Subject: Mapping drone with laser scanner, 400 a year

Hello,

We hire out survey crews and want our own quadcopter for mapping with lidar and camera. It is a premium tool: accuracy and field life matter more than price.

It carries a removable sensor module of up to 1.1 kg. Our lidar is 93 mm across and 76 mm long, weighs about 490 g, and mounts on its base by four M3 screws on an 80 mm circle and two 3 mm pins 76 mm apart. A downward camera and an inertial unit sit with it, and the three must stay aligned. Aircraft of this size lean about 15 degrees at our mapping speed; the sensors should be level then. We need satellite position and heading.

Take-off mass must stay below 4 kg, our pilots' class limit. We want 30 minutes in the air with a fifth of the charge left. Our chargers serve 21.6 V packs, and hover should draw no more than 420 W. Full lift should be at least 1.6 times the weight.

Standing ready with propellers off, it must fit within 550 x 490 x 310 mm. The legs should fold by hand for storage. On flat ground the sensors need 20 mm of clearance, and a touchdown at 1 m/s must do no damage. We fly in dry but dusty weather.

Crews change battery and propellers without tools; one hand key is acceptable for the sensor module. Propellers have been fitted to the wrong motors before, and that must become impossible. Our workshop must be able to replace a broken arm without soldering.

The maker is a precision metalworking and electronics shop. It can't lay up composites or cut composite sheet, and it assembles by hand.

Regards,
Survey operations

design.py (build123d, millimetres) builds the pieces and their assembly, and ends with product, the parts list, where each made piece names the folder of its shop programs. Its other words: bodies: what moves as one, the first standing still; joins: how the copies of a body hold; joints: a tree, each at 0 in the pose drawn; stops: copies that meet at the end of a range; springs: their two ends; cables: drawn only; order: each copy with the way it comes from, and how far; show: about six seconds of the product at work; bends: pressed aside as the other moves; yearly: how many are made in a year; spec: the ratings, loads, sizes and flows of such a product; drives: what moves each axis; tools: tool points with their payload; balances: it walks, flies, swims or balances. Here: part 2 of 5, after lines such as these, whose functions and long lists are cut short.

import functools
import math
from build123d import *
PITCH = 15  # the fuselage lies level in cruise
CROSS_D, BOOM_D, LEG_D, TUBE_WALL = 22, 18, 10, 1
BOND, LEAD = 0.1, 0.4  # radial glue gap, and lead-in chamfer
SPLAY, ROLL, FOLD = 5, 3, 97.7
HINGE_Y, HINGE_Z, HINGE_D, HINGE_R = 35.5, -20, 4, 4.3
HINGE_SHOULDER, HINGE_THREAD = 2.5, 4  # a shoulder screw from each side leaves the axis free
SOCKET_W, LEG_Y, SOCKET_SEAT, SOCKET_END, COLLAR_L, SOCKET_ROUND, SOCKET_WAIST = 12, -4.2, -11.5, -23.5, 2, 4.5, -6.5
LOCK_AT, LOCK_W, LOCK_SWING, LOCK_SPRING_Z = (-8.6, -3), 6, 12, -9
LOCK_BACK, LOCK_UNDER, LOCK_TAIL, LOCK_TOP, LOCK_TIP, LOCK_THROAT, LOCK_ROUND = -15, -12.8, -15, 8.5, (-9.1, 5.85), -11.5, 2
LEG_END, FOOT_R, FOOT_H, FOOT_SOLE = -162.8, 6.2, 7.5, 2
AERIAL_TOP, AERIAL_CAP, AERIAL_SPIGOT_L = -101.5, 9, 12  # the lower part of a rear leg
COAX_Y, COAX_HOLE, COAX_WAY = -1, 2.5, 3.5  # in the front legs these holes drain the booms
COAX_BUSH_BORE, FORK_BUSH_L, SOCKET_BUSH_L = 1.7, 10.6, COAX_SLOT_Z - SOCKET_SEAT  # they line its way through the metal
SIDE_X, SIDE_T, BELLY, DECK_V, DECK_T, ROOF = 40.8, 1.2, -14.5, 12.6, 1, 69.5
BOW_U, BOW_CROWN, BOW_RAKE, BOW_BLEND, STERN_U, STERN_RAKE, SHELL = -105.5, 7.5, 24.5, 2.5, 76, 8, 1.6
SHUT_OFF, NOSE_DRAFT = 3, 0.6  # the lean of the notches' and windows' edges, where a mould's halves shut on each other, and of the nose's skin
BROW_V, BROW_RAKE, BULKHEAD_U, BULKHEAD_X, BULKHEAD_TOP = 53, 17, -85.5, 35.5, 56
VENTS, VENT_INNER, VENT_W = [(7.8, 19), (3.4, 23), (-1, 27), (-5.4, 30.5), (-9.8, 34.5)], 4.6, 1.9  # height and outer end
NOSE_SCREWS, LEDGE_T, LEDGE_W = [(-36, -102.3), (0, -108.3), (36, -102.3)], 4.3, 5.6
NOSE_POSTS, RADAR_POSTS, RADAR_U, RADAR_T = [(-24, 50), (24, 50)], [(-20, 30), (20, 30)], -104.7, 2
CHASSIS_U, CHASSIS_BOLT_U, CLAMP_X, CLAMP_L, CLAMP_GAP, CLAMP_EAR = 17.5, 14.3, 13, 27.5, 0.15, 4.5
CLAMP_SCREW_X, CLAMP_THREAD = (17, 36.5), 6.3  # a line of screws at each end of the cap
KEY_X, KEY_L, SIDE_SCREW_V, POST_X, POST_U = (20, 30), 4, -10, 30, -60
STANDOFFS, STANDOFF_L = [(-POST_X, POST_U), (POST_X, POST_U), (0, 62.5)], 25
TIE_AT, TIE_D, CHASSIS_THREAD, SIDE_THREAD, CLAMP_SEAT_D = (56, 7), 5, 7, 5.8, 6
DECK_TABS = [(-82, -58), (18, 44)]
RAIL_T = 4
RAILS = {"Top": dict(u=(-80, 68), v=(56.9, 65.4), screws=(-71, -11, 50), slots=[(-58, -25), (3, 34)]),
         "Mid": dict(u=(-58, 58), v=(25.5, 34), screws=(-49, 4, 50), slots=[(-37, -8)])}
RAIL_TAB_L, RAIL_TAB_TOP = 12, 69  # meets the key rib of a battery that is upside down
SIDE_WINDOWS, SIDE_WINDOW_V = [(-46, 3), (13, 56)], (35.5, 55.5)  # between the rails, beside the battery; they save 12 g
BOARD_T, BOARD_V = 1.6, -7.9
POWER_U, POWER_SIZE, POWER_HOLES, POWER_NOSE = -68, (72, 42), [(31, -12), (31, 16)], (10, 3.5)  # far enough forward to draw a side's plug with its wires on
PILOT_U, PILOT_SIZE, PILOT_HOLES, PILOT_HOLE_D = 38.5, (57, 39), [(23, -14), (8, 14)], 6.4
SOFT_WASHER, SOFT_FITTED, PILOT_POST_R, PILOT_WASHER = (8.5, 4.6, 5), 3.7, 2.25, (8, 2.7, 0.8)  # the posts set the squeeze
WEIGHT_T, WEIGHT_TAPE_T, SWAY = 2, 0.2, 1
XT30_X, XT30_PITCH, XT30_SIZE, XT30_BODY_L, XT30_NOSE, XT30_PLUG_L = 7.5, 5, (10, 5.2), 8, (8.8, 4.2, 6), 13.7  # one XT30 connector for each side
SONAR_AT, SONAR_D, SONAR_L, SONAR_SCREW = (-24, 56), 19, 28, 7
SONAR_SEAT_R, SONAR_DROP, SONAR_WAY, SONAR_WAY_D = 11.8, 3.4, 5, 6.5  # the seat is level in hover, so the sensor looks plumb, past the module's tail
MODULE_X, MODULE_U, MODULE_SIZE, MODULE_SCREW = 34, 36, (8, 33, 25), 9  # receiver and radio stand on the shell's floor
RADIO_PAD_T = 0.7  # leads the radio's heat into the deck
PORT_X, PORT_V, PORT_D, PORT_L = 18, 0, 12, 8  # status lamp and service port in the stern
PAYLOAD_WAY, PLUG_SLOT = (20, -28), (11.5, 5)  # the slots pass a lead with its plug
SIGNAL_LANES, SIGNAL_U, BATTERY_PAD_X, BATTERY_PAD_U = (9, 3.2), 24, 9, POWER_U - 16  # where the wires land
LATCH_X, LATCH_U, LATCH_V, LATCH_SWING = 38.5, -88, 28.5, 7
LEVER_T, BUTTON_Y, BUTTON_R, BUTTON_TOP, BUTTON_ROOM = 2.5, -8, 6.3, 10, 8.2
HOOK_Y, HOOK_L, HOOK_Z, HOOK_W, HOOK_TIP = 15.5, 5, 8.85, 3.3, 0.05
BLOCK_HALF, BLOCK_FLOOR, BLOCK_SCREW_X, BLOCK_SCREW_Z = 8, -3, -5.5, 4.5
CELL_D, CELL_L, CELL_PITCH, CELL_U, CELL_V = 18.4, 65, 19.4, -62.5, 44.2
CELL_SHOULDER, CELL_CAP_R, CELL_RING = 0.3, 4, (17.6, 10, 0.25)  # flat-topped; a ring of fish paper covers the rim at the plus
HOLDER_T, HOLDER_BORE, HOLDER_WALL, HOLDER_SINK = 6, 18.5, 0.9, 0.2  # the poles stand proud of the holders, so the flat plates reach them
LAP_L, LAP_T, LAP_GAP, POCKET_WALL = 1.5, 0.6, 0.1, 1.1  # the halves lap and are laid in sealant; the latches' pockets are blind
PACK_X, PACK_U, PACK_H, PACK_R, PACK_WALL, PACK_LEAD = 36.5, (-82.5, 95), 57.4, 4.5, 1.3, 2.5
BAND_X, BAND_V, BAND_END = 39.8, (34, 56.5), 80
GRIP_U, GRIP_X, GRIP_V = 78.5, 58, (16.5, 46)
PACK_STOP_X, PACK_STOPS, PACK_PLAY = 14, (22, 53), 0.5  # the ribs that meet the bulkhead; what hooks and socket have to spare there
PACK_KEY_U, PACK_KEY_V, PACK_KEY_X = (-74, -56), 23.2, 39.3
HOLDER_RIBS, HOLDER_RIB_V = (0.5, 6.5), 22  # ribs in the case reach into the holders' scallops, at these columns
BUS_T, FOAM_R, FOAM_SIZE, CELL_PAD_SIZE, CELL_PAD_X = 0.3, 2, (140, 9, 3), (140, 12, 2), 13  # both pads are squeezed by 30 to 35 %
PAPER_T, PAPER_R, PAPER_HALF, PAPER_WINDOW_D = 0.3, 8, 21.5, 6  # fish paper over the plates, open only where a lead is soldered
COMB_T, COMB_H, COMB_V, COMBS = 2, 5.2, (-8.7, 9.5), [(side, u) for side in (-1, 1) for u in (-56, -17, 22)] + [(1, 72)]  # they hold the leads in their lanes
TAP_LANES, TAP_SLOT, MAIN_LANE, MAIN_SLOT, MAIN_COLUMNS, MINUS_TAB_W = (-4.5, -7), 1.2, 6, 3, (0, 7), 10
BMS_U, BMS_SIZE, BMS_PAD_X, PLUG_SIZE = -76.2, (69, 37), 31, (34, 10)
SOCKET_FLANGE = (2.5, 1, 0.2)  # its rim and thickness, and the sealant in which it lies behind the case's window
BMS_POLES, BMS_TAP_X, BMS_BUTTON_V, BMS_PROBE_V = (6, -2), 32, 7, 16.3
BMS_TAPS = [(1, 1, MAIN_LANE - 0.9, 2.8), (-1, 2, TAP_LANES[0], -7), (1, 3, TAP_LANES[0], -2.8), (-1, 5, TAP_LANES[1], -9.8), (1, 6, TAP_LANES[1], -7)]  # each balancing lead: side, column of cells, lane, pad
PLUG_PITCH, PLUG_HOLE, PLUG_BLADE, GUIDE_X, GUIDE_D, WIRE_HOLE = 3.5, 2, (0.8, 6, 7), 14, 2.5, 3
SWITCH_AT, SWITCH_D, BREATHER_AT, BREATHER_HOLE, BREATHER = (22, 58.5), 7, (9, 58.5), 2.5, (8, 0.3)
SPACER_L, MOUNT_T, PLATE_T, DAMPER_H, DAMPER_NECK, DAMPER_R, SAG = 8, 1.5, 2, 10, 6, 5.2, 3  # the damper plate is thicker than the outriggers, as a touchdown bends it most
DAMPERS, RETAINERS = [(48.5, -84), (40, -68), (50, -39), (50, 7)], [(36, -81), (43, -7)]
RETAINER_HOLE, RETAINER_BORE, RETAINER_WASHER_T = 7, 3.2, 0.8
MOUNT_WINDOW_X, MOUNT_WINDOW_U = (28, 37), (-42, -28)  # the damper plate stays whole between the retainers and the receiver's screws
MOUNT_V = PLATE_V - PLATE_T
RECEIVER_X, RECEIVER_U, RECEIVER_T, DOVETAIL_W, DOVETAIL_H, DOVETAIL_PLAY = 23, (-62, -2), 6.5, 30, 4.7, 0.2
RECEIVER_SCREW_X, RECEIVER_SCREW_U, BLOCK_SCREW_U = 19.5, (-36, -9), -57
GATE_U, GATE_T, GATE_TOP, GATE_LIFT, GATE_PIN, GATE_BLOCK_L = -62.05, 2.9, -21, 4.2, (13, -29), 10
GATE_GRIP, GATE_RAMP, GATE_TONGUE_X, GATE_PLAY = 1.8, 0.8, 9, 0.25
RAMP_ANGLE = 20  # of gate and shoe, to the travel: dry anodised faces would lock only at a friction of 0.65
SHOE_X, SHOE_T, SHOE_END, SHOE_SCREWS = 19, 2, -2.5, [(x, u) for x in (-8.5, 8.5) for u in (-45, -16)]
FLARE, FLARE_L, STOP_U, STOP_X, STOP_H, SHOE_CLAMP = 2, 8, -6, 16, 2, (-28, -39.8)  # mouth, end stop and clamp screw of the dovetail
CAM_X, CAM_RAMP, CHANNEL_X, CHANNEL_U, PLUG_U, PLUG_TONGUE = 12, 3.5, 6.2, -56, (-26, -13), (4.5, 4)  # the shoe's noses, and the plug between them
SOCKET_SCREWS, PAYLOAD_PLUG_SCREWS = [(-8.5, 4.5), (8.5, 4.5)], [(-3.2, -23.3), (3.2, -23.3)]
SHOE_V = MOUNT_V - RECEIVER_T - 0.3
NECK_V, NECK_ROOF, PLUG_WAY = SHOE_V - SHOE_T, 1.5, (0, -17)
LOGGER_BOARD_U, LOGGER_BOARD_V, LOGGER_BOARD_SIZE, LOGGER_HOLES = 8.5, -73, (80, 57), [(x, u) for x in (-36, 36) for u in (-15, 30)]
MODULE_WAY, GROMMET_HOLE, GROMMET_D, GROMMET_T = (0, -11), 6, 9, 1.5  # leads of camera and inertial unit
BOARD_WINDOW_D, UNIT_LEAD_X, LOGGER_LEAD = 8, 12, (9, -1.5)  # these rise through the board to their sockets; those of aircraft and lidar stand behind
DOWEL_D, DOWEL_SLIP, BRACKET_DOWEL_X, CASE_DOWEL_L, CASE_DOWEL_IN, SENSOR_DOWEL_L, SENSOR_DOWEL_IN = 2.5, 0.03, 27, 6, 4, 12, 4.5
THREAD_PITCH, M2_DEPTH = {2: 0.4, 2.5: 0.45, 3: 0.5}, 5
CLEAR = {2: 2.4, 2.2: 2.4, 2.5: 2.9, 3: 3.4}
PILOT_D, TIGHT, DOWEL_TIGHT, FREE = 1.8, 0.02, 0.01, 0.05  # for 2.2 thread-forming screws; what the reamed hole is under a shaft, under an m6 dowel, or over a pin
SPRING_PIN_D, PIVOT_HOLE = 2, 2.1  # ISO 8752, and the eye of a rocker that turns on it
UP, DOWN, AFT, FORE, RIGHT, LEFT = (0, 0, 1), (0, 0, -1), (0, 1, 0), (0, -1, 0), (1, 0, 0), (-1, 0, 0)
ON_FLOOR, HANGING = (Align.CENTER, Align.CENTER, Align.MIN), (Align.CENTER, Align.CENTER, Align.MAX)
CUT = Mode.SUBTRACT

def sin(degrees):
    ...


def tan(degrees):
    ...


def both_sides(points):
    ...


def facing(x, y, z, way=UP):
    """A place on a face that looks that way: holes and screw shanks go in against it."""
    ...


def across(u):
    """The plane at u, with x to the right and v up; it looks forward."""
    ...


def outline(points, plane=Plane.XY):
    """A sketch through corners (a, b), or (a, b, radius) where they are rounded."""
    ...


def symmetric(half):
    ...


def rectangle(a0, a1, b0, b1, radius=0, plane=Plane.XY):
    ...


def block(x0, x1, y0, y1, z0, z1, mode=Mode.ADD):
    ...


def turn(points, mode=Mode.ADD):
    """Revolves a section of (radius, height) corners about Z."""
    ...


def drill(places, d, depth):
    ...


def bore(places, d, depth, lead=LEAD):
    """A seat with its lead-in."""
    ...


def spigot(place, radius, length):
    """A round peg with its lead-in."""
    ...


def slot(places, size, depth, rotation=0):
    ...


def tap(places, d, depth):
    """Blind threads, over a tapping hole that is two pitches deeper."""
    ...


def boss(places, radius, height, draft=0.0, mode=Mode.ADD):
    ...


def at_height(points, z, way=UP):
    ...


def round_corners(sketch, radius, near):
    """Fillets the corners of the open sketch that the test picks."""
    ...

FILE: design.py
def make_leg_lock():
    """A rocker whose hook lies flat over the fork's lip, straight above its pivot, so that load can't prise it off; its slanted crown lets the leg click open."""
    front, (y, z), (tip_y, tip_z) = LEG_Y - SOCKET_W / 2, LOCK_AT, LOCK_TIP
    with BuildPart() as face:
        extrude(outline(symmetric([(LOCK_W / 2, LOCK_TOP + 1), (LOCK_W / 2, LOCK_TAIL, LOCK_W / 2 - 0.5)]), across(0)), -LOCK_BACK)
        fillet(face.faces().sort_by(Axis.Y)[0].edges().sort_by(Axis.Z)[:-1], LOCK_ROUND)
    with BuildPart() as lock:
        with BuildSketch(Plane.YZ):
            add(outline([LOCK_TIP, (tip_y, tip_z + 0.6), (tip_y - 1.7, LOCK_TOP), (LOCK_BACK, LOCK_TOP, 2), (LOCK_BACK, LOCK_TAIL), (LOCK_UNDER, LOCK_TAIL), (LOCK_UNDER, z - 3, 1.1),
                         (y - 0.3, z - 2, 1.2), (y + 2, z - 2, 1.7), (y + 2, z + 2, 1.7), (front - 0.4, z + 2, 0.8), (front - 0.4, 1.9, 1), (front, 2.3), (front, 3.1),
                         (LOCK_THROAT, 3.1, 0.9), (LOCK_THROAT, tip_z + (LOCK_THROAT - tip_y) * tan(SPLAY), 0.9)]))
        extrude(amount=LOCK_W / 2, both=True)
        add(face.part, mode=Mode.INTERSECT)
        drill([facing(LOCK_W / 2, y, z, RIGHT)], PIVOT_HOLE, LOCK_W)
    return lock.part


def make_coax_bush(length):
    with BuildPart() as bush:
        boss([(0, 0, 0)], COAX_HOLE / 2 - 0.05, length)
        drill([(0, 0, length)], COAX_BUSH_BORE, length)
    return bush.part


def make_leg_aerial():
    """A dipole in a glass-fibre tube with an end cap, from the foot up."""
    r, length, spigot_r = LEG_D / 2, AERIAL_TOP - LEG_END, LEG_D / 2 - TUBE_WALL - BOND
    with BuildPart() as aerial:
        turn([(0, 0), (r, 0), (r, FOOT_H - FOOT_SOLE), (r + 0.3, FOOT_H - FOOT_SOLE), (r + 0.3, AERIAL_CAP), (r, AERIAL_CAP), (r, length - LEAD), (r - LEAD, length), (0, length)])
        spigot(Pos(0, 0, length), spigot_r, AERIAL_SPIGOT_L)
    return aerial.part


def make_hinge_screw():
    """Its shoulder seats on the socket, at z = 0, and turns in the fork's cheek."""
    r, top = HINGE_D / 2 - 0.02, HINGE_SHOULDER + 1.2
    with BuildPart() as screw:
        turn([(0, -HINGE_THREAD), (1.2, -HINGE_THREAD), (1.5, 0.3 - HINGE_THREAD), (1.5, 0), (r, 0), (r, HINGE_SHOULDER), (3, HINGE_SHOULDER), (3, top - 0.4), (2.6, top), (0, top)])
        with BuildSketch(Plane.XY.offset(top)):
            RegularPolygon(1.15, 6)
        extrude(amount=-1.5, mode=CUT)
    return screw.part


def make_foot():
    grip = LEG_D / 2 - 0.12  # stretched over the tube
    with BuildPart() as foot:
        turn([(0, -FOOT_SOLE), (FOOT_R - 0.1, -FOOT_SOLE, 1), (FOOT_R, FOOT_H - FOOT_SOLE), (grip, FOOT_H - FOOT_SOLE), (grip, 0), (0, 0)])
    return foot.part


# ================================================================ Fuselage
SHELL_X = SIDE_X - 0.1
FLOOR = BELLY + SHELL
POWER_CORNERS, PILOT_CORNERS = both_sides(POWER_HOLES), both_sides(PILOT_HOLES)
POWER_POSTS, PILOT_POSTS = ([(x, u + y) for x, y in corners] for u, corners in ((POWER_U, POWER_CORNERS), (PILOT_U, PILOT_CORNERS)))
PILOT_V, PILOT_POST_TOP = FLOOR + SOFT_FITTED, FLOOR + 2 * SOFT_FITTED + BOARD_T
KEYS = both_sides([(x, 0) for x in KEY_X])
OUTRIGGER_POSTS = [(POST_X, POST_U), (POST_X, -CHASSIS_BOLT_U), (POST_X, CHASSIS_BOLT_U)]
CLAMP_SCREWS = [(x, u) for x in CLAMP_SCREW_X for u in (-CHASSIS_BOLT_U, CHASSIS_BOLT_U)]
SONAR_SEAT, SONAR_SCREWS = Pos(*SONAR_AT, BELLY - SONAR_DROP) * Rot(PITCH, 0, 0), both_sides([(SONAR_SCREW, 0)])
STERN_SLOPE = STERN_RAKE / (DECK_V - BELLY)
PORTS = [facing(side * PORT_X, STERN_U - STERN_SLOPE * (DECK_V - PORT_V), PORT_V, (0, 1, -STERN_SLOPE)) for side in (-1, 1)]
MODULE_SCREWS = both_sides([(MODULE_X, MODULE_U - MODULE_SCREW), (MODULE_X, MODULE_U + MODULE_SCREW)])


def bow_line(x):
    """How far the crowned front stands ahead of its corners."""
    radius = (SHELL_X ** 2 + BOW_CROWN ** 2) / (2 * BOW_CROWN)
    return BOW_CROWN - radius + math.sqrt(radius ** 2 - x ** 2)


def plan(v, front, rear, half):
    """The fuselage seen from above at height v, with its crowned front."""
    with BuildSketch(Plane.XY.offset(v)) as sketch:
        with BuildLine():
            ThreePointArc((-half, front - bow_line(half)), (0, front - BOW_CROWN), (half, front - bow_line(half)))
            Polyline((half, front - bow_line(half)), (half, rear), (-half, rear), (-half, front - bow_line(half)))
        make_face()
    return sketch.sketch


def bow_edges(body, low, high):
    """The edges of the crowned front, between two heights."""
    return [edge for edge in body.edges() if low + 1e-3 < (edge @ 0.5).Z < high - 1e-3 and (edge @ 0.5).Y < BOW_U + BOW_RAKE - 5]


def hull(inset=0.0):
    """The lower shell's body, or the room that far inside it."""
    depth = DECK_V - BELLY
    with BuildPart() as body:
        sections = []
        for v in (BELLY + inset, DECK_V + bool(inset)):
            share = (DECK_V - v) / depth
            sections.append(plan(v, BOW_U + BOW_RAKE * share + inset * math.hypot(1, BOW_RAKE / depth), STERN_U - STERN_RAKE * share - inset * 1.05, SHELL_X - 0.35 * share - inset))
        loft(sections, ruled=True)
        if not inset:
            fillet(bow_edges(body, BELLY - 1, DECK_V), BOW_BLEND)
        elif inset == SHELL:
            fillet([edge for edge in body.edges() if (edge @ 0.5).Z < DECK_V], SHELL / 2)
    return body.part


def vents():
    with BuildSketch(Plane.XY.offset(BELLY)) as sketch:
        for v, outer in VENTS:
            front = BOW_U + BOW_RAKE * (DECK_V - v) / (DECK_V - BELLY)
            for side in (-1, 1):
                ends = [(side * x, front - bow_line(x)) for x in (VENT_INNER + 1, (VENT_INNER + outer) / 2, outer - 1)]
                SlotArc(Edge.make_three_point_arc(*ends), VENT_W)
        with Locations(*[(x, 55) for x in (15, 19, 23, 27)]):
            SlotOverall(18, 2.4, rotation=90)  # the air's way out
    return sketch.sketch


def shell_notches():
    """Where chassis and tie rod pass the shell's sides."""
    (tie_u, tie_v), reach = TIE_AT, 2 * SIDE_X
    chassis_top, tie_top = (half + (DECK_V - v) * tan(SHUT_OFF) for half, v in ((CHASSIS_U + 0.2, FLOOR), (3, tie_v - 3)))
    with BuildPart() as notches:
        extrude(outline(symmetric([(CHASSIS_U + 0.2, FLOOR), (chassis_top, DECK_V)]), Plane.YZ), reach, both=True)
        extrude(outline([(tie_u - tie_top, DECK_V), (tie_u - 3, tie_v - 3, 2.5), (tie_u + 3, tie_v - 3, 2.5), (tie_u + tie_top, DECK_V)], Plane.YZ), reach, both=True)
    return notches.part


def screw_wells():
    with BuildPart() as wells:
        boss(at_height(NOSE_SCREWS, BELLY), 2.55, DECK_V - 2 - BELLY, draft=0.6)
    return wells.part


def sonar_seat(inset=0.0):
    """The ground sensor's boss under the belly, or the room that far inside it."""
    with BuildPart() as seat:
        boss([facing(*SONAR_AT, BELLY + inset, DOWN)], SONAR_SEAT_R - inset, 3 * SONAR_DROP, draft=1)
        split(bisect_by=Plane(SONAR_SEAT).offset(inset))
    return seat.part


@functools.cache
def make_lower_shell(drilled=True):
    with BuildPart() as tubes:
        boss(at_height(NOSE_SCREWS, BELLY), 3.7, DECK_V - BELLY, draft=0.6)
        add(hull(SHELL / 2), mode=Mode.INTERSECT)
    with BuildPart() as shell:
        add([hull(), sonar_seat()])
        add([hull(SHELL), sonar_seat(SHELL)], mode=CUT)
        add(tubes.part)
        add(screw_wells(), mode=CUT)
        drill(at_height(NOSE_SCREWS, DECK_V), CLEAR[2.2], 2)
        extrude(vents(), DECK_V - BELLY, mode=CUT)
        add(shell_notches(), mode=CUT)
        boss(at_height(POWER_POSTS, FLOOR), 2.6, BOARD_V - FLOOR, draft=1)
        drill(at_height(POWER_POSTS, BOARD_V), PILOT_D, 5.5)
        boss(at_height(PILOT_POSTS, FLOOR), PILOT_POST_R, PILOT_POST_TOP - FLOOR, draft=0.6)
        boss(at_height(PILOT_POSTS, PILOT_POST_TOP, DOWN), PILOT_D / 2 + 0.04, PILOT_POST_TOP - FLOOR, draft=0.6, mode=CUT)
        boss(at_height(STANDOFFS, FLOOR), 4, DECK_V - STANDOFF_L - FLOOR)
        drill(at_height(both_sides(OUTRIGGER_POSTS) + STANDOFFS[2:], BELLY, DOWN), CLEAR[3], 3)
        drill(at_height(MODULE_SCREWS, FLOOR), CLEAR[2], SHELL)
        slot([Pos(*PAYLOAD_WAY, FLOOR)], PLUG_SLOT, SHELL, 90)
        if drilled:
            drill([SONAR_SEAT * place for place in at_height(SONAR_SCREWS, SHELL)], CLEAR[2], SHELL)
            drill([SONAR_SEAT * Pos(0, SONAR_WAY, SHELL)], SONAR_WAY_D, SHELL)
            drill(PORTS, PORT_D, 2 * SHELL)
    return shell.part


def nose_body(inset=0.0):
    """The nose's body, or the room that far inside it; it tapers forward, for the mould."""
    rear, reach = BULKHEAD_U + bool(inset), BULKHEAD_U - BOW_U + BOW_CROWN + 1
    lean, rake = reach * tan(NOSE_DRAFT), BROW_RAKE / (ROOF - BROW_V)
    brow = BROW_V - inset * (math.hypot(1, rake) - 1) / rake
    with BuildPart() as body:
        loft([plan(DECK_V - 1, BOW_U + inset, rear + 5, SIDE_X + 1), plan(brow, BOW_U + inset, rear + 5, SIDE_X + 1),
              plan(ROOF + 0.5, BOW_U + inset + rake * (ROOF + 0.5 - brow), rear + 5, SIDE_X + 1)], ruled=True)
        half, low, high = SHELL_X - inset, DECK_V - bool(inset) * 0.5, ROOF - inset
        loft([rectangle(-half, half, low, high, plane=across(rear)), rectangle(-half + lean, half - lean, low, high - lean, plane=across(BULKHEAD_U - reach))], ruled=True, mode=Mode.INTERSECT)
        if not inset:
            fillet([edge for edge in bow_edges(body, DECK_V + 1, ROOF - 1) if (edge @ 0.5).Y < BULKHEAD_U - 1], BOW_BLEND)
        elif inset == SHELL:
            fillet([edge for edge in body.edges() if (edge @ 0.5).Z > DECK_V and (edge @ 0.5).Y < rear - 0.1], SHELL / 2)
    return body.part


def nose_sill(reach=2 * SIDE_X):
    """All under the nose's rim, which rises toward the rear, more steeply behind the side plates"""
    front, knee = BOW_U - BOW_CROWN, DECK_V + BOW_CROWN * tan(NOSE_DRAFT)
    with BuildPart() as sill:
        extrude(outline([(front, BELLY), (front, DECK_V), (BOW_U, knee), (BULKHEAD_U, knee + (BULKHEAD_U - BOW_U) * tan(SHUT_OFF)), (BULKHEAD_U, BELLY)], Plane.YZ), reach, both=True)
    return sill.part


def latch_notches():
    end, low, high = BOW_U + 4, LATCH_V - 9.6, LATCH_V + 11.6
    lean = (BULKHEAD_U - end) * tan(SHUT_OFF)
    with BuildPart() as notches:
        extrude(outline([(BULKHEAD_U, low - lean), (end, low), (end, high), (BULKHEAD_U, high + lean)], Plane.YZ), 2 * SIDE_X, both=True)
    return notches.part


@functools.cache
def make_nose(drilled=True):
    front = BOW_U - BOW_CROWN
    with BuildPart() as fittings:
        for x, u in NOSE_SCREWS:  # a lug for each screw; the outer ones run into the side walls
            left, right = (x + side * (LEDGE_W / 2 + 3 * (side * x > 0)) for side in (-1, 1))
            loft([rectangle(left - draft, right + draft, DECK_V - 1, DECK_V + LEDGE_T + draft, plane=across(at)) for at, draft in ((u + 3.1, 0), (front, 0.2))], ruled=True)
        for x, v in NOSE_POSTS:
            boss([facing(x, front, v, AFT)], 1.9, BULKHEAD_U - front, draft=0.55)
        for x, v in RADAR_POSTS:
            boss([facing(x, front, v, AFT)], 2.3, RADAR_U - front, draft=1)
        add(nose_body(), mode=Mode.INTERSECT)
    with BuildPart() as nose:
        add(nose_body())
        add(nose_body(SHELL), mode=CUT)
        add(fittings.part)
        add([latch_notches(), nose_sill()], mode=CUT)
        boss([facing(x, BULKHEAD_U, v, AFT) for x, v in NOSE_POSTS], CLEAR[2] / 2 - 0.08, 2.2, draft=2)  # pegs in the bulkhead
        drill([facing(x, RADAR_U, v, AFT) for x, v in RADAR_POSTS], PILOT_D, 5.2)
        if drilled:
            drill(at_height(NOSE_SCREWS, DECK_V, DOWN), PILOT_D, LEDGE_T + 1)
    return nose.part


def make_side_plate():
    notch = CROSS_D / 2 + 0.25
    with BuildPart() as plate:
        with BuildSketch(Plane.YZ):
            add(outline([(BOW_U + BOW_RAKE, BELLY, 2), (STERN_U - STERN_RAKE, BELLY, 3), (STERN_U, DECK_V, 3), (STERN_U, 23), (61, 23, 4), (61, 33, 4), (STERN_U, 33),
                         (STERN_U, ROOF, 4), (BULKHEAD_U, ROOF, 1), (BULKHEAD_U - 2, BROW_V + 2, 2), (BOW_U, BROW_V, 2), (BOW_U, DECK_V, 3)]))
            Circle(notch, mode=CUT)
            add(rectangle(-notch, notch, BELLY, 0), mode=CUT)  # it lifts off over the tube, so that a side can be changed
            for rail in RAILS.values():
                v = sum(rail["v"]) / 2
                with Locations(*[(u, v) for u in rail["screws"]]):
                    Circle(CLEAR[2] / 2, mode=CUT)
                for u0, u1 in rail["slots"]:
                    with Locations(((u0 + u1) / 2, v + 1.5)):
                        SlotOverall(u1 - u0, 3.2, mode=CUT)
            for u0, u1 in DECK_TABS:
                add(rectangle(u0 - 0.2, u1 + 0.2, DECK_V - 0.15, DECK_V + DECK_T + 0.15), mode=CUT)
            for u0, u1 in SIDE_WINDOWS:
                add(rectangle(u0, u1, *SIDE_WINDOW_V, 4), mode=CUT)
            with Locations((-CHASSIS_BOLT_U, SIDE_SCREW_V), (CHASSIS_BOLT_U, SIDE_SCREW_V), TIE_AT):
                Circle(CLEAR[2.5] / 2, mode=CUT)
            with Locations((LATCH_U + BUTTON_Y, LATCH_V)):
                Circle(CLEAR[2] / 2, mode=CUT)
            add(rectangle(LATCH_U - 3.7, LATCH_U + 3.7, LATCH_V - 2.7, LATCH_V + 2.7, 0.5), mode=CUT)
            add(rectangle(LATCH_U + HOOK_Y - 1.5, LATCH_U + HOOK_Y + HOOK_L + 1, LATCH_V + HOOK_Z - 2.1, LATCH_V + HOOK_Z + 2.1, 0.5), mode=CUT)
        extrude(amount=SIDE_T)
    return plate.part


def make_rail(which):
    """Guides the battery's band; the rear end has a lead-in."""
    (u0, u1), (v0, v1), screws = (RAILS[which][key] for key in ("u", "v", "screws"))
    rear = [(u1, RAIL_TAB_TOP), (u1 - RAIL_TAB_L + 4, RAIL_TAB_TOP), (u1 - RAIL_TAB_L, v1)] if which == "Top" else [(u1, v1 - 1.5), (u1 - 4, v1)]
    with BuildPart() as rail:
        extrude(outline([(u0, v0, 1), (u1 - 4, v0), (u1, v0 + 1.5), *rear, (u0, v1, 1)], Plane.YZ), RAIL_T)
        drill([facing(0, u, (v0 + v1) / 2, LEFT) for u in screws], 2, RAIL_T)
    return rail.part

def make_chassis():
    """A channel that carries the whole bending moment from one tube to the other; the harness passes over its walls."""
    saddle = CROSS_D / 2
    with BuildPart() as chassis:
        with BuildSketch(Plane.YZ):
            add(rectangle(-CHASSIS_U, CHASSIS_U, FLOOR, 0))
            Circle(saddle, mode=CUT)
        extrude(amount=SIDE_X, both=True)
        tap(at_height(both_sides(CLAMP_SCREWS), 0), 3, CLAMP_THREAD)
        tap(at_height(both_sides(OUTRIGGER_POSTS[1:]), FLOOR, DOWN), 3, CHASSIS_THREAD)
        tap([facing(side * SIDE_X, u, SIDE_SCREW_V, (side, 0, 0)) for side in (-1, 1) for u in (-CHASSIS_BOLT_U, CHASSIS_BOLT_U)], 2.5, SIDE_THREAD)
        drill(at_height(KEYS, 0), DOWEL_D - DOWEL_TIGHT, -FLOOR)
    return chassis.part


def make_tube_clamp():
    """Lies about the fuselage's middle, on the right; turned about v it serves on the left."""
    with BuildPart() as clamp:
        with BuildSketch(Plane.YZ.offset(CLAMP_X)) as section:
            Circle(DECK_V - 0.2)
            add(rectangle(-CHASSIS_U, CHASSIS_U, -DECK_V, CLAMP_GAP), mode=CUT)
            add(rectangle(-CHASSIS_U, CHASSIS_U, CLAMP_GAP, CLAMP_EAR))
            round_corners(section, 3.2, lambda u, v: abs(v - CLAMP_EAR) < 0.01 and abs(u) < DECK_V)
            Circle(CROSS_D / 2, mode=CUT)
        extrude(amount=CLAMP_L)
        seats = at_height(CLAMP_SCREWS, DECK_V)
        drill(seats, CLAMP_SEAT_D, DECK_V - CLAMP_EAR)
        drill(seats, CLEAR[3], DECK_V)
    return clamp.part


DECK_BEND_R = 1
PLUG_SCREWS = both_sides([(PLUG_SIZE[0] / 2 + 3.5, CELL_V)])
LATCH_SCREWS = both_sides([(LATCH_X + BLOCK_SCREW_X, LATCH_V - BLOCK_SCREW_Z), (LATCH_X + BLOCK_SCREW_X, LATCH_V + BLOCK_SCREW_Z)])


def make_deck():
    """Roof of the avionics bay, turned up in front as the battery bay's bulkhead"""
    start, tab = BULKHEAD_U + DECK_T + DECK_BEND_R, SIDE_X + SIDE_T
    edge = [(BULKHEAD_X, start), (BULKHEAD_X, DECK_TABS[0][0])]
    for u0, u1 in DECK_TABS:
        edge += [(SHELL_X, u0), (tab, u0), (tab, u1), (SHELL_X, u1)][u0 == DECK_TABS[0][0]:]
    with BuildPart() as deck:
        extrude(outline(symmetric([*edge, (SHELL_X, STERN_U, 2)]), Plane.XY.offset(DECK_V)), DECK_T)
        extrude(outline([(start + 1, DECK_V), (start + 1, DECK_V + DECK_T), (BULKHEAD_U + DECK_T, DECK_V + DECK_T, DECK_BEND_R), (BULKHEAD_U + DECK_T, BULKHEAD_TOP),
                         (BULKHEAD_U, BULKHEAD_TOP), (BULKHEAD_U, DECK_V, DECK_BEND_R + DECK_T)], Plane.YZ), BULKHEAD_X, both=True)
        drill(at_height(STANDOFFS, DECK_V + DECK_T), CLEAR[3], DECK_T)
        drill([facing(x, BULKHEAD_U, v, FORE) for x, v in NOSE_POSTS + PLUG_SCREWS + LATCH_SCREWS], CLEAR[2], DECK_T)
        wide, high = PLUG_SIZE[0] / 2 + 0.4, PLUG_SIZE[1] / 2 + 0.4
        extrude(rectangle(-wide, wide, CELL_V - high, CELL_V + high, 1, across(BULKHEAD_U + DECK_T)), DECK_T, mode=CUT)
    return deck.part


def make_tie_rod():
    with BuildPart() as rod:
        with Locations((0, 0, 0)):
            Cylinder(TIE_D / 2, 2 * SIDE_X)
        tap([facing(0, 0, SIDE_X), facing(0, 0, -SIDE_X, DOWN)], 2.5, SIDE_THREAD)
    return rod.part


def make_latch_block():
    """Lies about the latch's pin"""
    side, rear = SIDE_X - LATCH_X, BULKHEAD_U - LATCH_U
    with BuildPart() as holder:
        block(-8.5, side, -11, rear, -BLOCK_HALF, BLOCK_HALF)
        extrude(rectangle(-4.6, rear + 3, -2.4, 2.4, 1.6, Plane.YZ.offset(BLOCK_FLOOR)), side - BLOCK_FLOOR, mode=CUT)
        drill([(0, 0, BLOCK_HALF)], SPRING_PIN_D, 2 * BLOCK_HALF)
        tap([facing(side, BUTTON_Y, 0, RIGHT)], 2, M2_DEPTH)
        tap([facing(BLOCK_SCREW_X, rear, z, AFT) for z in (-BLOCK_SCREW_Z, BLOCK_SCREW_Z)], 2, M2_DEPTH)
    return holder.part


LEVER_X = SIDE_X + SIDE_T - LATCH_X
LEVER_OUTLINE = [(-16.5, -9.5, 7), (40, -9.5, 2), (40, -6, 2), (28, 11, 3), (-16.5, 11, 7)]


def lever_side(x0, x1):
    """The rocker seen from above, between two levels: its button end stands off the side plate."""
    lift = 18 * tan(LATCH_SWING)
    return outline([(x0, 42), (x0, 0), (x0 + lift, -18), (x1 + lift, -18), (x1, 0), (x1, 42)])


@functools.cache
def make_latch_lever_right(drilled=True):
    with BuildPart() as lever:
        extrude(outline(LEVER_OUTLINE, Plane.YZ), 12)
        extrude(lever_side(LEVER_X, LEVER_X + LEVER_T), 20, both=True, mode=Mode.INTERSECT)
        boss([facing(LEVER_X + 2.2, BUTTON_Y, 0, RIGHT)], BUTTON_R + 0.4, BUTTON_TOP - LEVER_X - 2.2, draft=8)
        boss([facing(LEVER_X, BUTTON_Y, 0, RIGHT)], 3.9, BUTTON_ROOM - LEVER_X, draft=2, mode=CUT)
        loft([rectangle(-2.7, 2.7, -2.15, 2.15, plane=Plane.YZ.offset(LEVER_X + 1)), rectangle(-2.3, 2.3, -2.05, 2.05, plane=Plane.YZ.offset(-2.3))], ruled=True)
        low, high = HOOK_Z - HOOK_W / 2, HOOK_Z + HOOK_W / 2
        loft([rectangle(HOOK_Y, HOOK_Y + HOOK_L, low, high, plane=Plane.YZ.offset(LEVER_X)),
              rectangle(HOOK_Y + 0.05, HOOK_Y + 1.4, low + 0.05, high - 0.05, plane=Plane.YZ.offset(HOOK_TIP))], ruled=True)
        drill([facing(LEVER_X + LEVER_T, 16, 3, RIGHT)], 5, LEVER_T)
        with BuildSketch(Plane.YZ.offset(LEVER_X)):
            with Locations((8, -6)):
                SlotOverall(11, 2.2)
        extrude(amount=LEVER_T, mode=CUT)
        if drilled:
            drill([(0, 0, 3)], PIVOT_HOLE, 6)
    return lever.part


def make_latch_lever_left(drilled=True):
    with BuildPart() as lever:
        mirror(make_latch_lever_right(drilled), Plane.YZ)
    return lever.part


BATTERY_WIRES = both_sides([(BATTERY_PAD_X, BATTERY_PAD_U - POWER_U)])
XT30_U = POWER_U + POWER_SIZE[1] / 2
XT30_PINS = [(side * XT30_X + pole * XT30_PITCH / 2, POWER_SIZE[1] / 2 - XT30_BODY_L) for side in (-1, 1) for pole in (-1, 1)]
PLUG_PINS = [((k - 3) * PLUG_PITCH, 0) for k in range(7)]


def make_board(size, *drilled):
    with BuildPart() as board:
        extrude(rectangle(-size[0] / 2, size[0] / 2, -size[1] / 2, size[1] / 2, 2), BOARD_T)
        for holes, d in drilled:
            drill(at_height(holes, BOARD_T), d, BOARD_T)
    return board.part


def make_power_board():
    with BuildPart() as board:
        add(make_board(POWER_SIZE, (POWER_CORNERS, CLEAR[2.2]), (BATTERY_WIRES, WIRE_HOLE), (XT30_PINS, 1.9)))
        for side in (-1, 1):  # clear of the crowned front
            x, y = side * POWER_SIZE[0] / 2, -POWER_SIZE[1] / 2
            extrude(outline([(x, y), (x - side * POWER_NOSE[0], y), (x, y + POWER_NOSE[1])]), BOARD_T, mode=CUT)
        slot(at_height(both_sides([(POST_X + 6, POST_U - POWER_U)]), BOARD_T), (20, 8), BOARD_T)  # round the standoffs
    return board.part


def make_side_socket():
    """XT30PW-F on the board, about the middle of its shoulder; its nose points along +Y."""
    (wide, high), (nose_w, nose_h, nose_l) = XT30_SIZE, XT30_NOSE
    with BuildPart() as socket:
        block(-wide / 2, wide / 2, -XT30_BODY_L - 1.5, 0, -high / 2, high / 2)
        extrude(rectangle(-nose_w / 2, nose_w / 2, -nose_h / 2, nose_h / 2, 1, across(nose_l)), nose_l)
    return socket.part


def make_side_plug():
    """XT30U-M; two wires are soldered into each of its cups."""
    (wide, high), (nose_w, nose_h, nose_l), grip = XT30_SIZE, XT30_NOSE, TIGHT / 2
    with BuildPart() as plug:
        extrude(rectangle(-wide / 2, wide / 2, -high / 2, high / 2, 1, across(XT30_PLUG_L)), XT30_PLUG_L)
        extrude(rectangle(grip - nose_w / 2, nose_w / 2 - grip, grip - nose_h / 2, nose_h / 2 - grip, 1, across(nose_l + 0.2)), nose_l + 0.2, mode=CUT)
    return plug.part


def make_flight_controller():
    return make_board(PILOT_SIZE, (PILOT_CORNERS, PILOT_HOLE_D))


def make_gyro_weight(thick=WEIGHT_T):
    """Under the flight controller, balanced between its four posts; its insulating tape has the same outline"""
    (front_x, front_y), (rear_x, rear_y), clear = *PILOT_HOLES, SOFT_WASHER[0] / 2 + SWAY + 0.25
    x, y = PILOT_SIZE[0] / 2 - 1, PILOT_SIZE[1] / 2 - 1
    with BuildPart() as weight:
        extrude(outline(symmetric([(front_x - clear, -y, 2), (front_x - clear, front_y + clear, 2), (x, front_y + clear, 2), (x, y, 2),
                                   (rear_x + clear, y, 2), (rear_x + clear, rear_y - clear, 2)])), -thick)
    return weight.part


def make_battery_board():
    return make_board(BMS_SIZE, ([(-BMS_PAD_X, y) for y in BMS_POLES], WIRE_HOLE), (PLUG_PINS, PLUG_HOLE))


def make_logger_board():
    return make_board(LOGGER_BOARD_SIZE, ([(x, u - LOGGER_BOARD_U) for x, u in LOGGER_HOLES], 2.2), ([(MODULE_WAY[0], MODULE_WAY[1] - LOGGER_BOARD_U)], BOARD_WINDOW_D))


def make_module():
    """GNSS receiver or radio in its shielding case, standing on edge; its sockets face the middle of the bay"""
    wide, long, high = MODULE_SIZE
    with BuildPart() as module:
        extrude(rectangle(-wide / 2, wide / 2, -long / 2, long / 2, 1), high)
        drill(at_height([(0, -MODULE_SCREW), (0, MODULE_SCREW)], 0, DOWN), 2, 5)
    return module.part


def make_radio_pad():
    wide, long, _ = MODULE_SIZE
    with BuildPart() as pad:
        block(0.5 - wide / 2, wide / 2 - 0.5, 0.5 - long / 2, long / 2 - 0.5, 0, RADIO_PAD_T)
    return pad.part


def make_status_lamp():
    """About the face that lies on the panel"""
    r = PORT_D / 2 - 0.05
    with BuildPart() as lamp:
        turn([(0, -PORT_L), (r, -PORT_L), (r, 0), (r + 1, 0), (r + 1, 1), (r - 0.5, 1), (r - 0.5, 5, 3.5), (0, 5)])
    return lamp.part


def make_service_port():
    """About the face that lies on the panel; its mouth has the sizes of USB Type-C"""
    r = PORT_D / 2 - 0.05
    with BuildPart() as port:
        turn([(0, -PORT_L), (r, -PORT_L), (r, 0), (r + 1, 0), (r + 1, 1, 0.4), (0, 1)])
        slot([Pos(0, 0, 1)], (8.34, 2.56), 6.2, 90)
        block(-0.35, 0.35, -3.35, 3.35, -5.2, -0.75)
    return port.part


def make_radar():
    """Looks along -Z from the face that lies on its posts"""
    span = RADAR_POSTS[1][0]
    with BuildPart() as radar:
        extrude(rectangle(-span - 3.5, span + 3.5, -9, 9, 2), RADAR_T)
        extrude(rectangle(-15, 15, -8, 8, 1), -3.5)
        drill(at_height([(-span, 0), (span, 0)], RADAR_T), CLEAR[2.2], RADAR_T)
    return radar.part


def make_ground_sensor():
    r = SONAR_D / 2
    with BuildPart() as sensor:
        turn([(0, 0), (r + 2, 0), (r + 2, -3, 1), (r, -3), (r, -SONAR_L, 1), (r - 2, -SONAR_L), (r - 2, -SONAR_L + 1.5), (0, -SONAR_L + 1.5)])
        drill(at_height(SONAR_SCREWS, 0), 2, 5)
    return sensor.part


# ================================================================ Battery
ROW_STEP = CELL_PITCH * sin(60)
# Cells by column: top, bottom, then the staggered middle one. Each four in turn are one parallel group.
CELLS = [(CELL_U + (column + shift) * CELL_PITCH, CELL_V + row * ROW_STEP) for column in range(8) for row, shift in ((1, 0), (-1, 0), (0, 0.5))]
LEAD_U = [u for u, _ in CELLS[::3]]  # by column, between the middle row's poles: each lead is soldered to its plate before that is welded on
PACK_V = (CELL_V - PACK_H / 2, CELL_V + PACK_H / 2)
PACK_SCREWS = [(u, v) for u in (PACK_U[0] + PACK_R, PACK_U[1] - PACK_R) for v in (PACK_V[0] + PACK_R, PACK_V[1] - PACK_R)]
PACK_BOSS_R, PACK_BOSS = 3.85, (2.5, 7.5)  # floor under the screw's head, and round its thread


def pack_body(inset=0.0):
    """The right half of the case, or the room that far inside it; its front edge is chamfered to find the rails."""
    chamfer_l, flank = PACK_LEAD - inset * (2 - math.sqrt(2)), PACK_X - inset
    with BuildPart() as body:
        extrude(rectangle(PACK_U[0] + inset, PACK_U[1] - inset, PACK_V[0] + inset, PACK_V[1] - inset, PACK_R - inset, Plane.YZ), flank, taper=0.55)
        nose = PACK_U[0] + inset
        extrude(outline([(flank - chamfer_l, nose), (flank, nose), (flank, nose + chamfer_l)], Plane.XY.offset(PACK_V[0])), PACK_H, mode=CUT)
        front, low, high = nose + PACK_LEAD + 0.7, BAND_V[0] + inset, BAND_V[1] - inset
        loft([rectangle(front, BAND_END - inset, low, high, plane=Plane.YZ.offset(flank)),
              rectangle(front + 2.5, BAND_END - inset - 1, low + 0.04, high - 0.04, plane=Plane.YZ.offset(BAND_X - inset))], ruled=True)
    return body.part


def pack_room():
    """What the half case encloses. Each screw's boss runs square into its corner's walls; all inside corners are rounded with half the wall."""
    inner = PACK_X - PACK_WALL
    with BuildPart() as room:
        add(pack_body(PACK_WALL))
        for u, v in PACK_SCREWS:
            (u0, u1), (v0, v1) = ((at - way * PACK_BOSS_R, at + way * PACK_R) for at, way in ((u, math.copysign(1, u)), (v, math.copysign(1, v - CELL_V))))
            extrude(outline([(u0, v0, PACK_BOSS_R), (u1, v0), (u1, v1), (u0, v1)], Plane.YZ.offset(inner)), inner, dir=LEFT, taper=0.55, mode=CUT)
        fillet([edge for edge in room.edges() if (edge @ 0.5).X > 1], PACK_WALL / 2)
    return room.part


def pack_wells(floor):
    with BuildPart() as wells:
        boss([facing(PACK_X, u, v, LEFT) for u, v in PACK_SCREWS], 2.65, PACK_X - floor, draft=0.55)
    return wells.part


def pack_grip():
    with BuildPart() as grip:
        loft([rectangle(GRIP_U - 1.6, GRIP_U + 1.6, *GRIP_V, plane=Plane.YZ.offset(PACK_X - 0.5)), rectangle(GRIP_U - 1.3, GRIP_U + 1.3, GRIP_V[0] + 0.3, GRIP_V[0] + 5, plane=Plane.YZ.offset(GRIP_X))], ruled=True)
        add(pack_body(PACK_WALL / 2), mode=CUT)
    return grip.part


def pack_ribs():
    """Two stops take the hand's push and guard the socket between them; the key lets the pack in one way up."""
    front, (u0, u1), half = BULKHEAD_U + DECK_T, PACK_KEY_U, 0.75
    with BuildPart() as ribs:
        for v in PACK_STOPS:
            loft([rectangle(front + draft, PACK_U[0] + PACK_WALL / 2, v - half + draft, v + half - draft, plane=Plane.YZ.offset(x)) for x, draft in ((0, 0), (PACK_STOP_X, 0.14))], ruled=True)
        block(PACK_X - PACK_WALL / 2, PACK_KEY_X, u0, u1, PACK_KEY_V - half, PACK_KEY_V + half)
    return ribs.part


def plug_window():
    with BuildPart() as window:
        wide, high = PLUG_SIZE[0] / 2 + 0.1, PLUG_SIZE[1] / 2 + 0.1
        mouth = high + (wide + 2 * LAP_L) * tan(SHUT_OFF)
        extrude(outline([(-2 * LAP_L, CELL_V - mouth), (wide, CELL_V - high), (wide, CELL_V + high), (-2 * LAP_L, CELL_V + mouth)], across(PACK_U[0] + 2)), 20)
    return window.part


def pack_lap(outer, inner, length):
    """A band along the seam, between two depths under the skin, reaching into the left half."""
    with BuildPart() as lap:
        for inset, draft, mode in ((outer, 1, Mode.ADD), (inner, -1, CUT)):
            extrude(rectangle(PACK_U[0] + inset, PACK_U[1] - inset, PACK_V[0] + inset, PACK_V[1] - inset, PACK_R - inset, Plane.YZ), -length, taper=draft, mode=mode)
    return lap.part


def pack_half(floor, hole_d):
    inner, hook_u, hook_v = PACK_X - PACK_WALL, LATCH_U + HOOK_Y, LATCH_V + HOOK_Z
    pocket_x, pocket_u, pocket_v = BAND_X - PACK_WALL - 0.1, (hook_u - PACK_PLAY, hook_u + HOOK_L + 1), (hook_v - HOOK_W / 2 - 0.3, hook_v + HOOK_W / 2 + 0.3)
    with BuildPart() as fittings:
        for u in (CELL_U + column * CELL_PITCH for column in HOLDER_RIBS):
            for row in (-1, 1):
                loft([rectangle(u - 0.7 + draft, u + 0.7 - draft, CELL_V + row * (HOLDER_RIB_V + draft), PACK_V[row > 0], plane=Plane.YZ.offset(x))
                      for x, draft in ((inner, 0), (CELL_L / 2 - HOLDER_T, 0.1))], ruled=True)
        add(pack_body(PACK_WALL / 2), mode=Mode.INTERSECT)
    with BuildPart() as half:
        add([pack_body(), pack_grip(), pack_ribs()])
        add(pack_room(), mode=CUT)
        add(fittings.part)
        add(pack_wells(floor), mode=CUT)
        drill([facing(0, u, v, LEFT) for u, v in PACK_SCREWS], hole_d, floor)
        for u in (BMS_U - 1.75, BMS_U + BOARD_T + 0.15):  # the board's slot
            for v in (CELL_V - 16, CELL_V + 14):
                block(inner - 2.8, inner, u, u + 1.6, v, v + 3.5)
        block(pocket_x - POCKET_WALL, BAND_X - PACK_WALL / 2, pocket_u[0] - POCKET_WALL, pocket_u[1] + POCKET_WALL, BAND_V[0] + PACK_WALL / 2, pocket_v[1] + POCKET_WALL)
        block(pocket_x, BAND_X, *pocket_u, *pocket_v, CUT)
    return half.part


@functools.cache
def make_battery_case_right(drilled=True):
    with BuildPart() as half:
        add([pack_half(PACK_BOSS[1], PILOT_D), pack_lap(PACK_WALL - LAP_T, PACK_WALL, LAP_L)])
        add(plug_window(), mode=CUT)
        if drilled:
            drill([facing(SWITCH_AT[0], PACK_U[1], SWITCH_AT[1], AFT)], SWITCH_D, 2.2)
            drill([facing(BREATHER_AT[0], PACK_U[1], BREATHER_AT[1], AFT)], BREATHER_HOLE, 2.2)
    return half.part


@functools.cache
def make_battery_case_left():
    with BuildPart() as half:
        mirror(pack_half(PACK_BOSS[0], CLEAR[2.2]), Plane.YZ)
        add([pack_lap(PACK_WALL - LAP_T - LAP_GAP, PACK_WALL + 3 * LAP_GAP, LAP_L + LAP_GAP), plug_window().mirror(Plane.YZ)], mode=CUT)
    return half.part


def make_breather():
    """Lets the sealed pack breathe at height"""
    with BuildPart() as patch:
        boss([(0, 0, 0)], BREATHER[0] / 2, BREATHER[1])
    return patch.part


def make_cell():
    """A flat-topped 18650, 18.4 x 65."""
    r, rim = CELL_D / 2, CELL_L - CELL_SHOULDER
    with BuildPart() as cell:
        turn([(0, 0), (r - 0.4, 0), (r, 0.5), (r, rim - 0.5), (r - 0.4, rim), (CELL_CAP_R, rim), (CELL_CAP_R, CELL_L), (0, CELL_L)])
    return cell.part


def make_cell_holder():
    """The right one; turned over it is the left. Keeps the cans 1 mm apart and carries their weight, so that the welds don't."""
    r, face = HOLDER_BORE / 2, HOLDER_T / 2
    with BuildPart() as holder:
        boss([facing(face, u, v, LEFT) for u, v in CELLS], r + HOLDER_WALL, HOLDER_T, draft=1)
        extrude(outline([CELLS[k] for k in (0, 2, 1, 22, 23, 21)], Plane.YZ), face, both=True)
        boss([facing(-face, u, v, RIGHT) for u, v in CELLS], r + HOLDER_T * tan(1), HOLDER_T, draft=1, mode=CUT)
    return holder.part


def make_cell_probe():
    """A film thermistor as it lies on its cell, whose axis is X."""
    r = CELL_D / 2
    with BuildPart() as probe:
        block(-2.5, 2.5, -4, 4, 0, r + 1)
        with BuildSketch(Plane.YZ):
            Circle(r + 0.6)
            Circle(r + 0.03, mode=CUT)
        extrude(amount=3, both=True, mode=Mode.INTERSECT)
    return probe.part


def make_bus_plate(tap_number):
    """Nickel-plated strip, spot welded; joins the plus of one group to the minus of the next."""
    cells = CELLS[max(4 * tap_number - 4, 0):4 * tap_number + 4]
    with BuildPart() as plate:
        with BuildSketch(Plane.YZ) as links:
            for k, a in enumerate(cells):
                for b in cells[:k]:
                    if math.dist(a, b) < CELL_PITCH + 0.1:
                        with Locations(((a[0] + b[0]) / 2, (a[1] + b[1]) / 2)):
                            Rectangle(CELL_PITCH, 8, rotation=math.degrees(math.atan2(b[1] - a[1], b[0] - a[0])))
            with Locations(*cells):
                Circle(5.5)
            if tap_number == 0:  # a tab for the minus lead
                with Locations((LEAD_U[0] + CELL_PITCH / 4, CELL_V)):
                    SlotCenterToCenter(CELL_PITCH / 2, MINUS_TAB_W)
            add(Face(links.face().outer_wire()))
        extrude(amount=BUS_T)
    return plate.part


def make_bus_cover(side):
    """Fish paper over all the plates of one side."""
    columns = [column for at, column, _, _ in BMS_TAPS if at == side] + list(MAIN_COLUMNS) * (side < 0)
    with BuildPart() as cover:
        with BuildSketch(Plane.YZ):
            add(rectangle(CELLS[0][0], CELLS[21][0], CELL_V - PAPER_HALF, CELL_V + PAPER_HALF))
            add(outline([(u + way * PAPER_R * 0.75, v) for way, ends in ((-1, (0, 1)), (1, (22, 23, 21))) for u, v in (CELLS[k] for k in ends)]))
            with Locations(*CELLS):
                Circle(PAPER_R)
            with Locations(*[(LEAD_U[column], CELL_V) for column in columns]):
                Circle(PAPER_WINDOW_D / 2, mode=CUT)
        extrude(amount=PAPER_T)
    return cover.part


def make_lead_comb():
    """Stands on the fish paper, along +X, astride the leads; the case's band shuts it in."""
    with BuildPart() as comb:
        with BuildSketch(Plane.XZ):
            add(rectangle(0, COMB_H, *COMB_V))
            for lane, wide in (*((lane, TAP_SLOT) for lane in TAP_LANES), (MAIN_LANE, MAIN_SLOT)):
                add(outline([(0, lane - wide / 2), (wide, lane - wide / 2, 0.5), (wide, lane + wide / 2, 0.5), (0, lane + wide / 2)]), mode=CUT)
        extrude(amount=COMB_T / 2, both=True)
    return comb.part


def make_foam_pad(size=FOAM_SIZE):
    long, wide, thick = size
    with BuildPart() as pad:
        extrude(rectangle(-long / 2, long / 2, -wide / 2, wide / 2, FOAM_R, Plane.YZ), thick)
    return pad.part


def make_battery_plug():
    """On the bulkhead, dead while the pack is out: seven blades, and two tapered pins that lead them and centre the floating insert."""
    (wide, high), (thick, tall, reach), ear = PLUG_SIZE, PLUG_BLADE, PLUG_SCREWS[1][0] + 3
    with BuildPart() as plug:
        extrude(rectangle(-ear, ear, -3, 3, 2), 5)
        extrude(rectangle(-wide / 2, wide / 2, -high / 2, high / 2, 1.5, Plane.XY.offset(-DECK_T)), 9 + DECK_T)
        with Locations(*PLUG_PINS):
            Box(thick, tall, reach, align=HANGING)
        boss(at_height(both_sides([(GUIDE_X, 0)]), 0, DOWN), GUIDE_D / 2, reach)
        boss(at_height(both_sides([(GUIDE_X, 0)]), -reach, DOWN), GUIDE_D / 2, 2, draft=23)
        drill([facing(x, 0, 0, DOWN) for x, _ in PLUG_SCREWS], 2, 5)
    return plug.part


def make_battery_socket():
    """On the pack's board; its contacts lie deep in funnelled slots, where no tool or bench can bridge them."""
    (wide, high), (thick, tall, reach), length = PLUG_SIZE, PLUG_BLADE, BMS_U - BULKHEAD_U - DECK_T - PACK_PLAY
    rim, flange_t, sealant = SOCKET_FLANGE
    with BuildPart() as socket:
        extrude(rectangle(-wide / 2, wide / 2, -high / 2, high / 2, 1.5), length)
        extrude(rectangle(-wide / 2 - rim, wide / 2 + rim, -high / 2 - rim, high / 2 + rim, 1.5, Plane.XY.offset(BMS_U - PACK_U[0] - PACK_WALL - sealant)), -flange_t)
        with Locations(*at_height(PLUG_PINS, length)):
            Box(thick + 0.1, tall + 0.6, reach - 0.5, align=HANGING, mode=CUT)
        with BuildSketch(Plane.XY.offset(length)):
            with Locations(*PLUG_PINS):
                Rectangle(thick + 1.3, tall + 1.8)
        extrude(amount=-0.6, taper=45, mode=CUT)
        bore(at_height(both_sides([(GUIDE_X, 0)]), length), GUIDE_D + 0.1, length, 0.6)
    return socket.part


def make_power_button():
    with BuildPart() as button:
        turn([(0, -8), (SWITCH_D / 2 - 0.05, -8), (SWITCH_D / 2 - 0.05, 0), (4.5, 0), (4.5, 0.8), (2.5, 1), (2.5, 1.8, 0.4), (0, 1.8)])
    return button.part


# ================================================================ Suspension and mount
def make_outrigger():
    """The right one; turned over it is the left."""
    with BuildPart() as outrigger:
        with BuildSketch():
            add(outline([(25.5, 19, 4), (38, 19, 4), (42, 14, 3), (57, 14, 6.5), (57, -1, 5), (47, -13, 5), (47, -26, 5), (57, -33, 4), (57, -45, 4), (45, -52, 5), (47, -73, 5),
                         (55.5, -78, 3), (55.5, -91, 6.5), (40, -91, 5), (30, -85, 4), (25.5, -62, 5)]))
            add(rectangle(31, 40, -50, -22, 4), mode=CUT)
        extrude(amount=MOUNT_T)
        drill(at_height(DAMPERS, MOUNT_T), DAMPER_NECK, MOUNT_T)
        drill(at_height(OUTRIGGER_POSTS + RETAINERS, MOUNT_T), CLEAR[3], MOUNT_T)
    return outrigger.part


RECEIVER_SCREWS = both_sides([(RECEIVER_SCREW_X, u) for u in RECEIVER_SCREW_U])
GATE_BLOCK_SCREWS = both_sides([(RECEIVER_SCREW_X, BLOCK_SCREW_U)])


def make_damper_plate():
    with BuildPart() as plate:
        with BuildSketch():
            add(outline(symmetric([(25, RECEIVER_U[0], 2), (28.5, -87, 4), (40, -91, 5), (55.5, -91, 6.5), (55.5, -78, 3), (47, -73, 5), (45, -52, 5), (57, -45, 4), (57, -33, 4),
                                   (48, -26, 5), (49, -13, 5), (57, -1, 5), (57, 14, 6.5)])))
            for side in (-1, 1):
                add(rectangle(side * MOUNT_WINDOW_X[0], side * MOUNT_WINDOW_X[1], *MOUNT_WINDOW_U, 4), mode=CUT)
            add(rectangle(-12, 12, -46, -10, 4), mode=CUT)
        extrude(amount=PLATE_T)
        drill(at_height(both_sides(DAMPERS), PLATE_T), DAMPER_NECK, PLATE_T)
        drill(at_height(both_sides(RETAINERS), PLATE_T), RETAINER_HOLE, PLATE_T)
        drill(at_height(both_sides(OUTRIGGER_POSTS), PLATE_T), 4.5, PLATE_T)  # lets a key reach the outriggers' screws
        drill(at_height(RECEIVER_SCREWS + GATE_BLOCK_SCREWS, PLATE_T), CLEAR[3], PLATE_T)
        drill(at_height(SOCKET_SCREWS, PLATE_T), CLEAR[2], PLATE_T)
        drill([(0, SOCKET_SCREWS[0][1], PLATE_T)], 6, PLATE_T)
    return plate.part


DAMPER_BORE = 1.8


def make_damper():
    """Hollow silicone ball, 30 Shore A, about 3 N/mm; its lips are pulled through the plates, the longer neck down through the damper plate."""
    half, neck, lip = DAMPER_H / 2, DAMPER_NECK / 2, 1.6
    with BuildPart() as damper:
        with BuildSketch(Plane.XZ):
            with BuildLine():
                ThreePointArc((4.1, -half), (DAMPER_R, 0), (4.1, half))
                for way, thick in ((-1, PLATE_T), (1, MOUNT_T)):
                    Polyline(*[(r, way * z) for r, z in ((4.1, half), (neck, half), (neck, half + thick), (4.3, half + thick), (4.3, half + thick + 0.6),
                                                         (3.4, half + thick + lip), (DAMPER_BORE, half + thick + lip), (DAMPER_BORE, 0))])
            make_face()
        revolve(axis=Axis.Z)
    return damper.part


RETAINER_L = DAMPER_H + PLATE_T + SAG


def make_retainer():
    """Its shoulder and the washer under it end the suspension's travel."""
    shoulder = -(DAMPER_H - SAG)
    with BuildPart() as retainer:
        turn([(RETAINER_BORE / 2, 0), (4.2, 0), (4.2, shoulder), (2.4, shoulder), (2.4, -RETAINER_L), (RETAINER_BORE / 2, -RETAINER_L)])
    return retainer.part


def dovetail(top, bottom, width, u):
    """A 60 degree dovetail across u, widest at its top."""
    return outline(symmetric([(width / 2 - (top - bottom) / tan(60), bottom), (width / 2, top)]), across(u))


DOVETAIL_V = MOUNT_V - RECEIVER_T + DOVETAIL_H

def make_receiver():
    """Its mouth is flared, and two lugs at its rear stop the shoe."""
    low, (u0, u1), (clamp_u, clamp_v) = MOUNT_V - RECEIVER_T, RECEIVER_U, SHOE_CLAMP
    with BuildPart() as receiver:
        extrude(rectangle(-RECEIVER_X, RECEIVER_X, u0, u1, 2, Plane.XY.offset(low - STOP_H)), RECEIVER_T + STOP_H)
        extrude(outline(symmetric([(RECEIVER_X, u0), (RECEIVER_X, STOP_U), (STOP_X, STOP_U), (STOP_X, u1)]), Plane.XY.offset(low)), -STOP_H, mode=CUT)
        extrude(dovetail(DOVETAIL_V, low, DOVETAIL_W, u1), u1 - u0, mode=CUT)
        for side in (-1, 1):
            mouth = Pos(side * DOVETAIL_W / 2, u0 + FLARE_L) * Rot(0, 0, side * math.degrees(math.atan2(FLARE, FLARE_L))) * Pos(-side * DOVETAIL_W / 4, 0)
            extrude(mouth * dovetail(DOVETAIL_V, low, DOVETAIL_W / 2, FLARE), 2 * FLARE_L, mode=CUT)
        drill(at_height(RECEIVER_SCREWS + GATE_BLOCK_SCREWS, MOUNT_V), 3, RECEIVER_T)
        drill([facing(RECEIVER_X, clamp_u, clamp_v, RIGHT)], 3, RECEIVER_X - DOVETAIL_W / 2 + 2.5)
    return receiver.part


SHOE_W, SHOE_TOP = DOVETAIL_W - 2 * DOVETAIL_PLAY * (1 + 1 / tan(60)), DOVETAIL_V - DOVETAIL_PLAY


def make_shoe():
    """Its two noses find the receiver and lift the gate; the plug lies sheltered between them."""
    front = GATE_U + GATE_PLAY
    with BuildPart() as shoe:
        extrude(dovetail(SHOE_TOP, SHOE_V, SHOE_W, SHOE_END), SHOE_END - front)
        for side in (-1, 1):
            extrude(outline([(side * SHOE_W / 2, STOP_U - 6), (side * SHOE_W / 2, SHOE_END), (side * CAM_X, SHOE_END), (side * CAM_X, STOP_U)], Plane.XY.offset(SHOE_V)), SHOE_TOP - SHOE_V, mode=CUT)
        extrude(outline([(SHOE_END - CAM_RAMP / tan(RAMP_ANGLE), SHOE_TOP), (SHOE_END, SHOE_TOP), (SHOE_END, SHOE_TOP - CAM_RAMP)], Plane.YZ), SHOE_W / 2, both=True, mode=CUT)
        extrude(outline(symmetric([(CHANNEL_X, CHANNEL_U, 5.2), (CHANNEL_X, SHOE_END)]), Plane.XY.offset(SHOE_V)), SHOE_TOP - SHOE_V, mode=CUT)
        extrude(outline(symmetric([(SHOE_X, front, 2), (SHOE_X, STOP_U), (CAM_X, STOP_U, 3.1), (CAM_X, SHOE_END)]), Plane.XY.offset(NECK_V)), SHOE_T)
        drill(at_height(SHOE_SCREWS, SHOE_TOP), 2.5, SHOE_TOP - NECK_V)
        drill(at_height(PAYLOAD_PLUG_SCREWS, SHOE_V), CLEAR[2], SHOE_T)
        slot([Pos(*PLUG_WAY, SHOE_V)], PLUG_SLOT, SHOE_T)
    return shoe.part
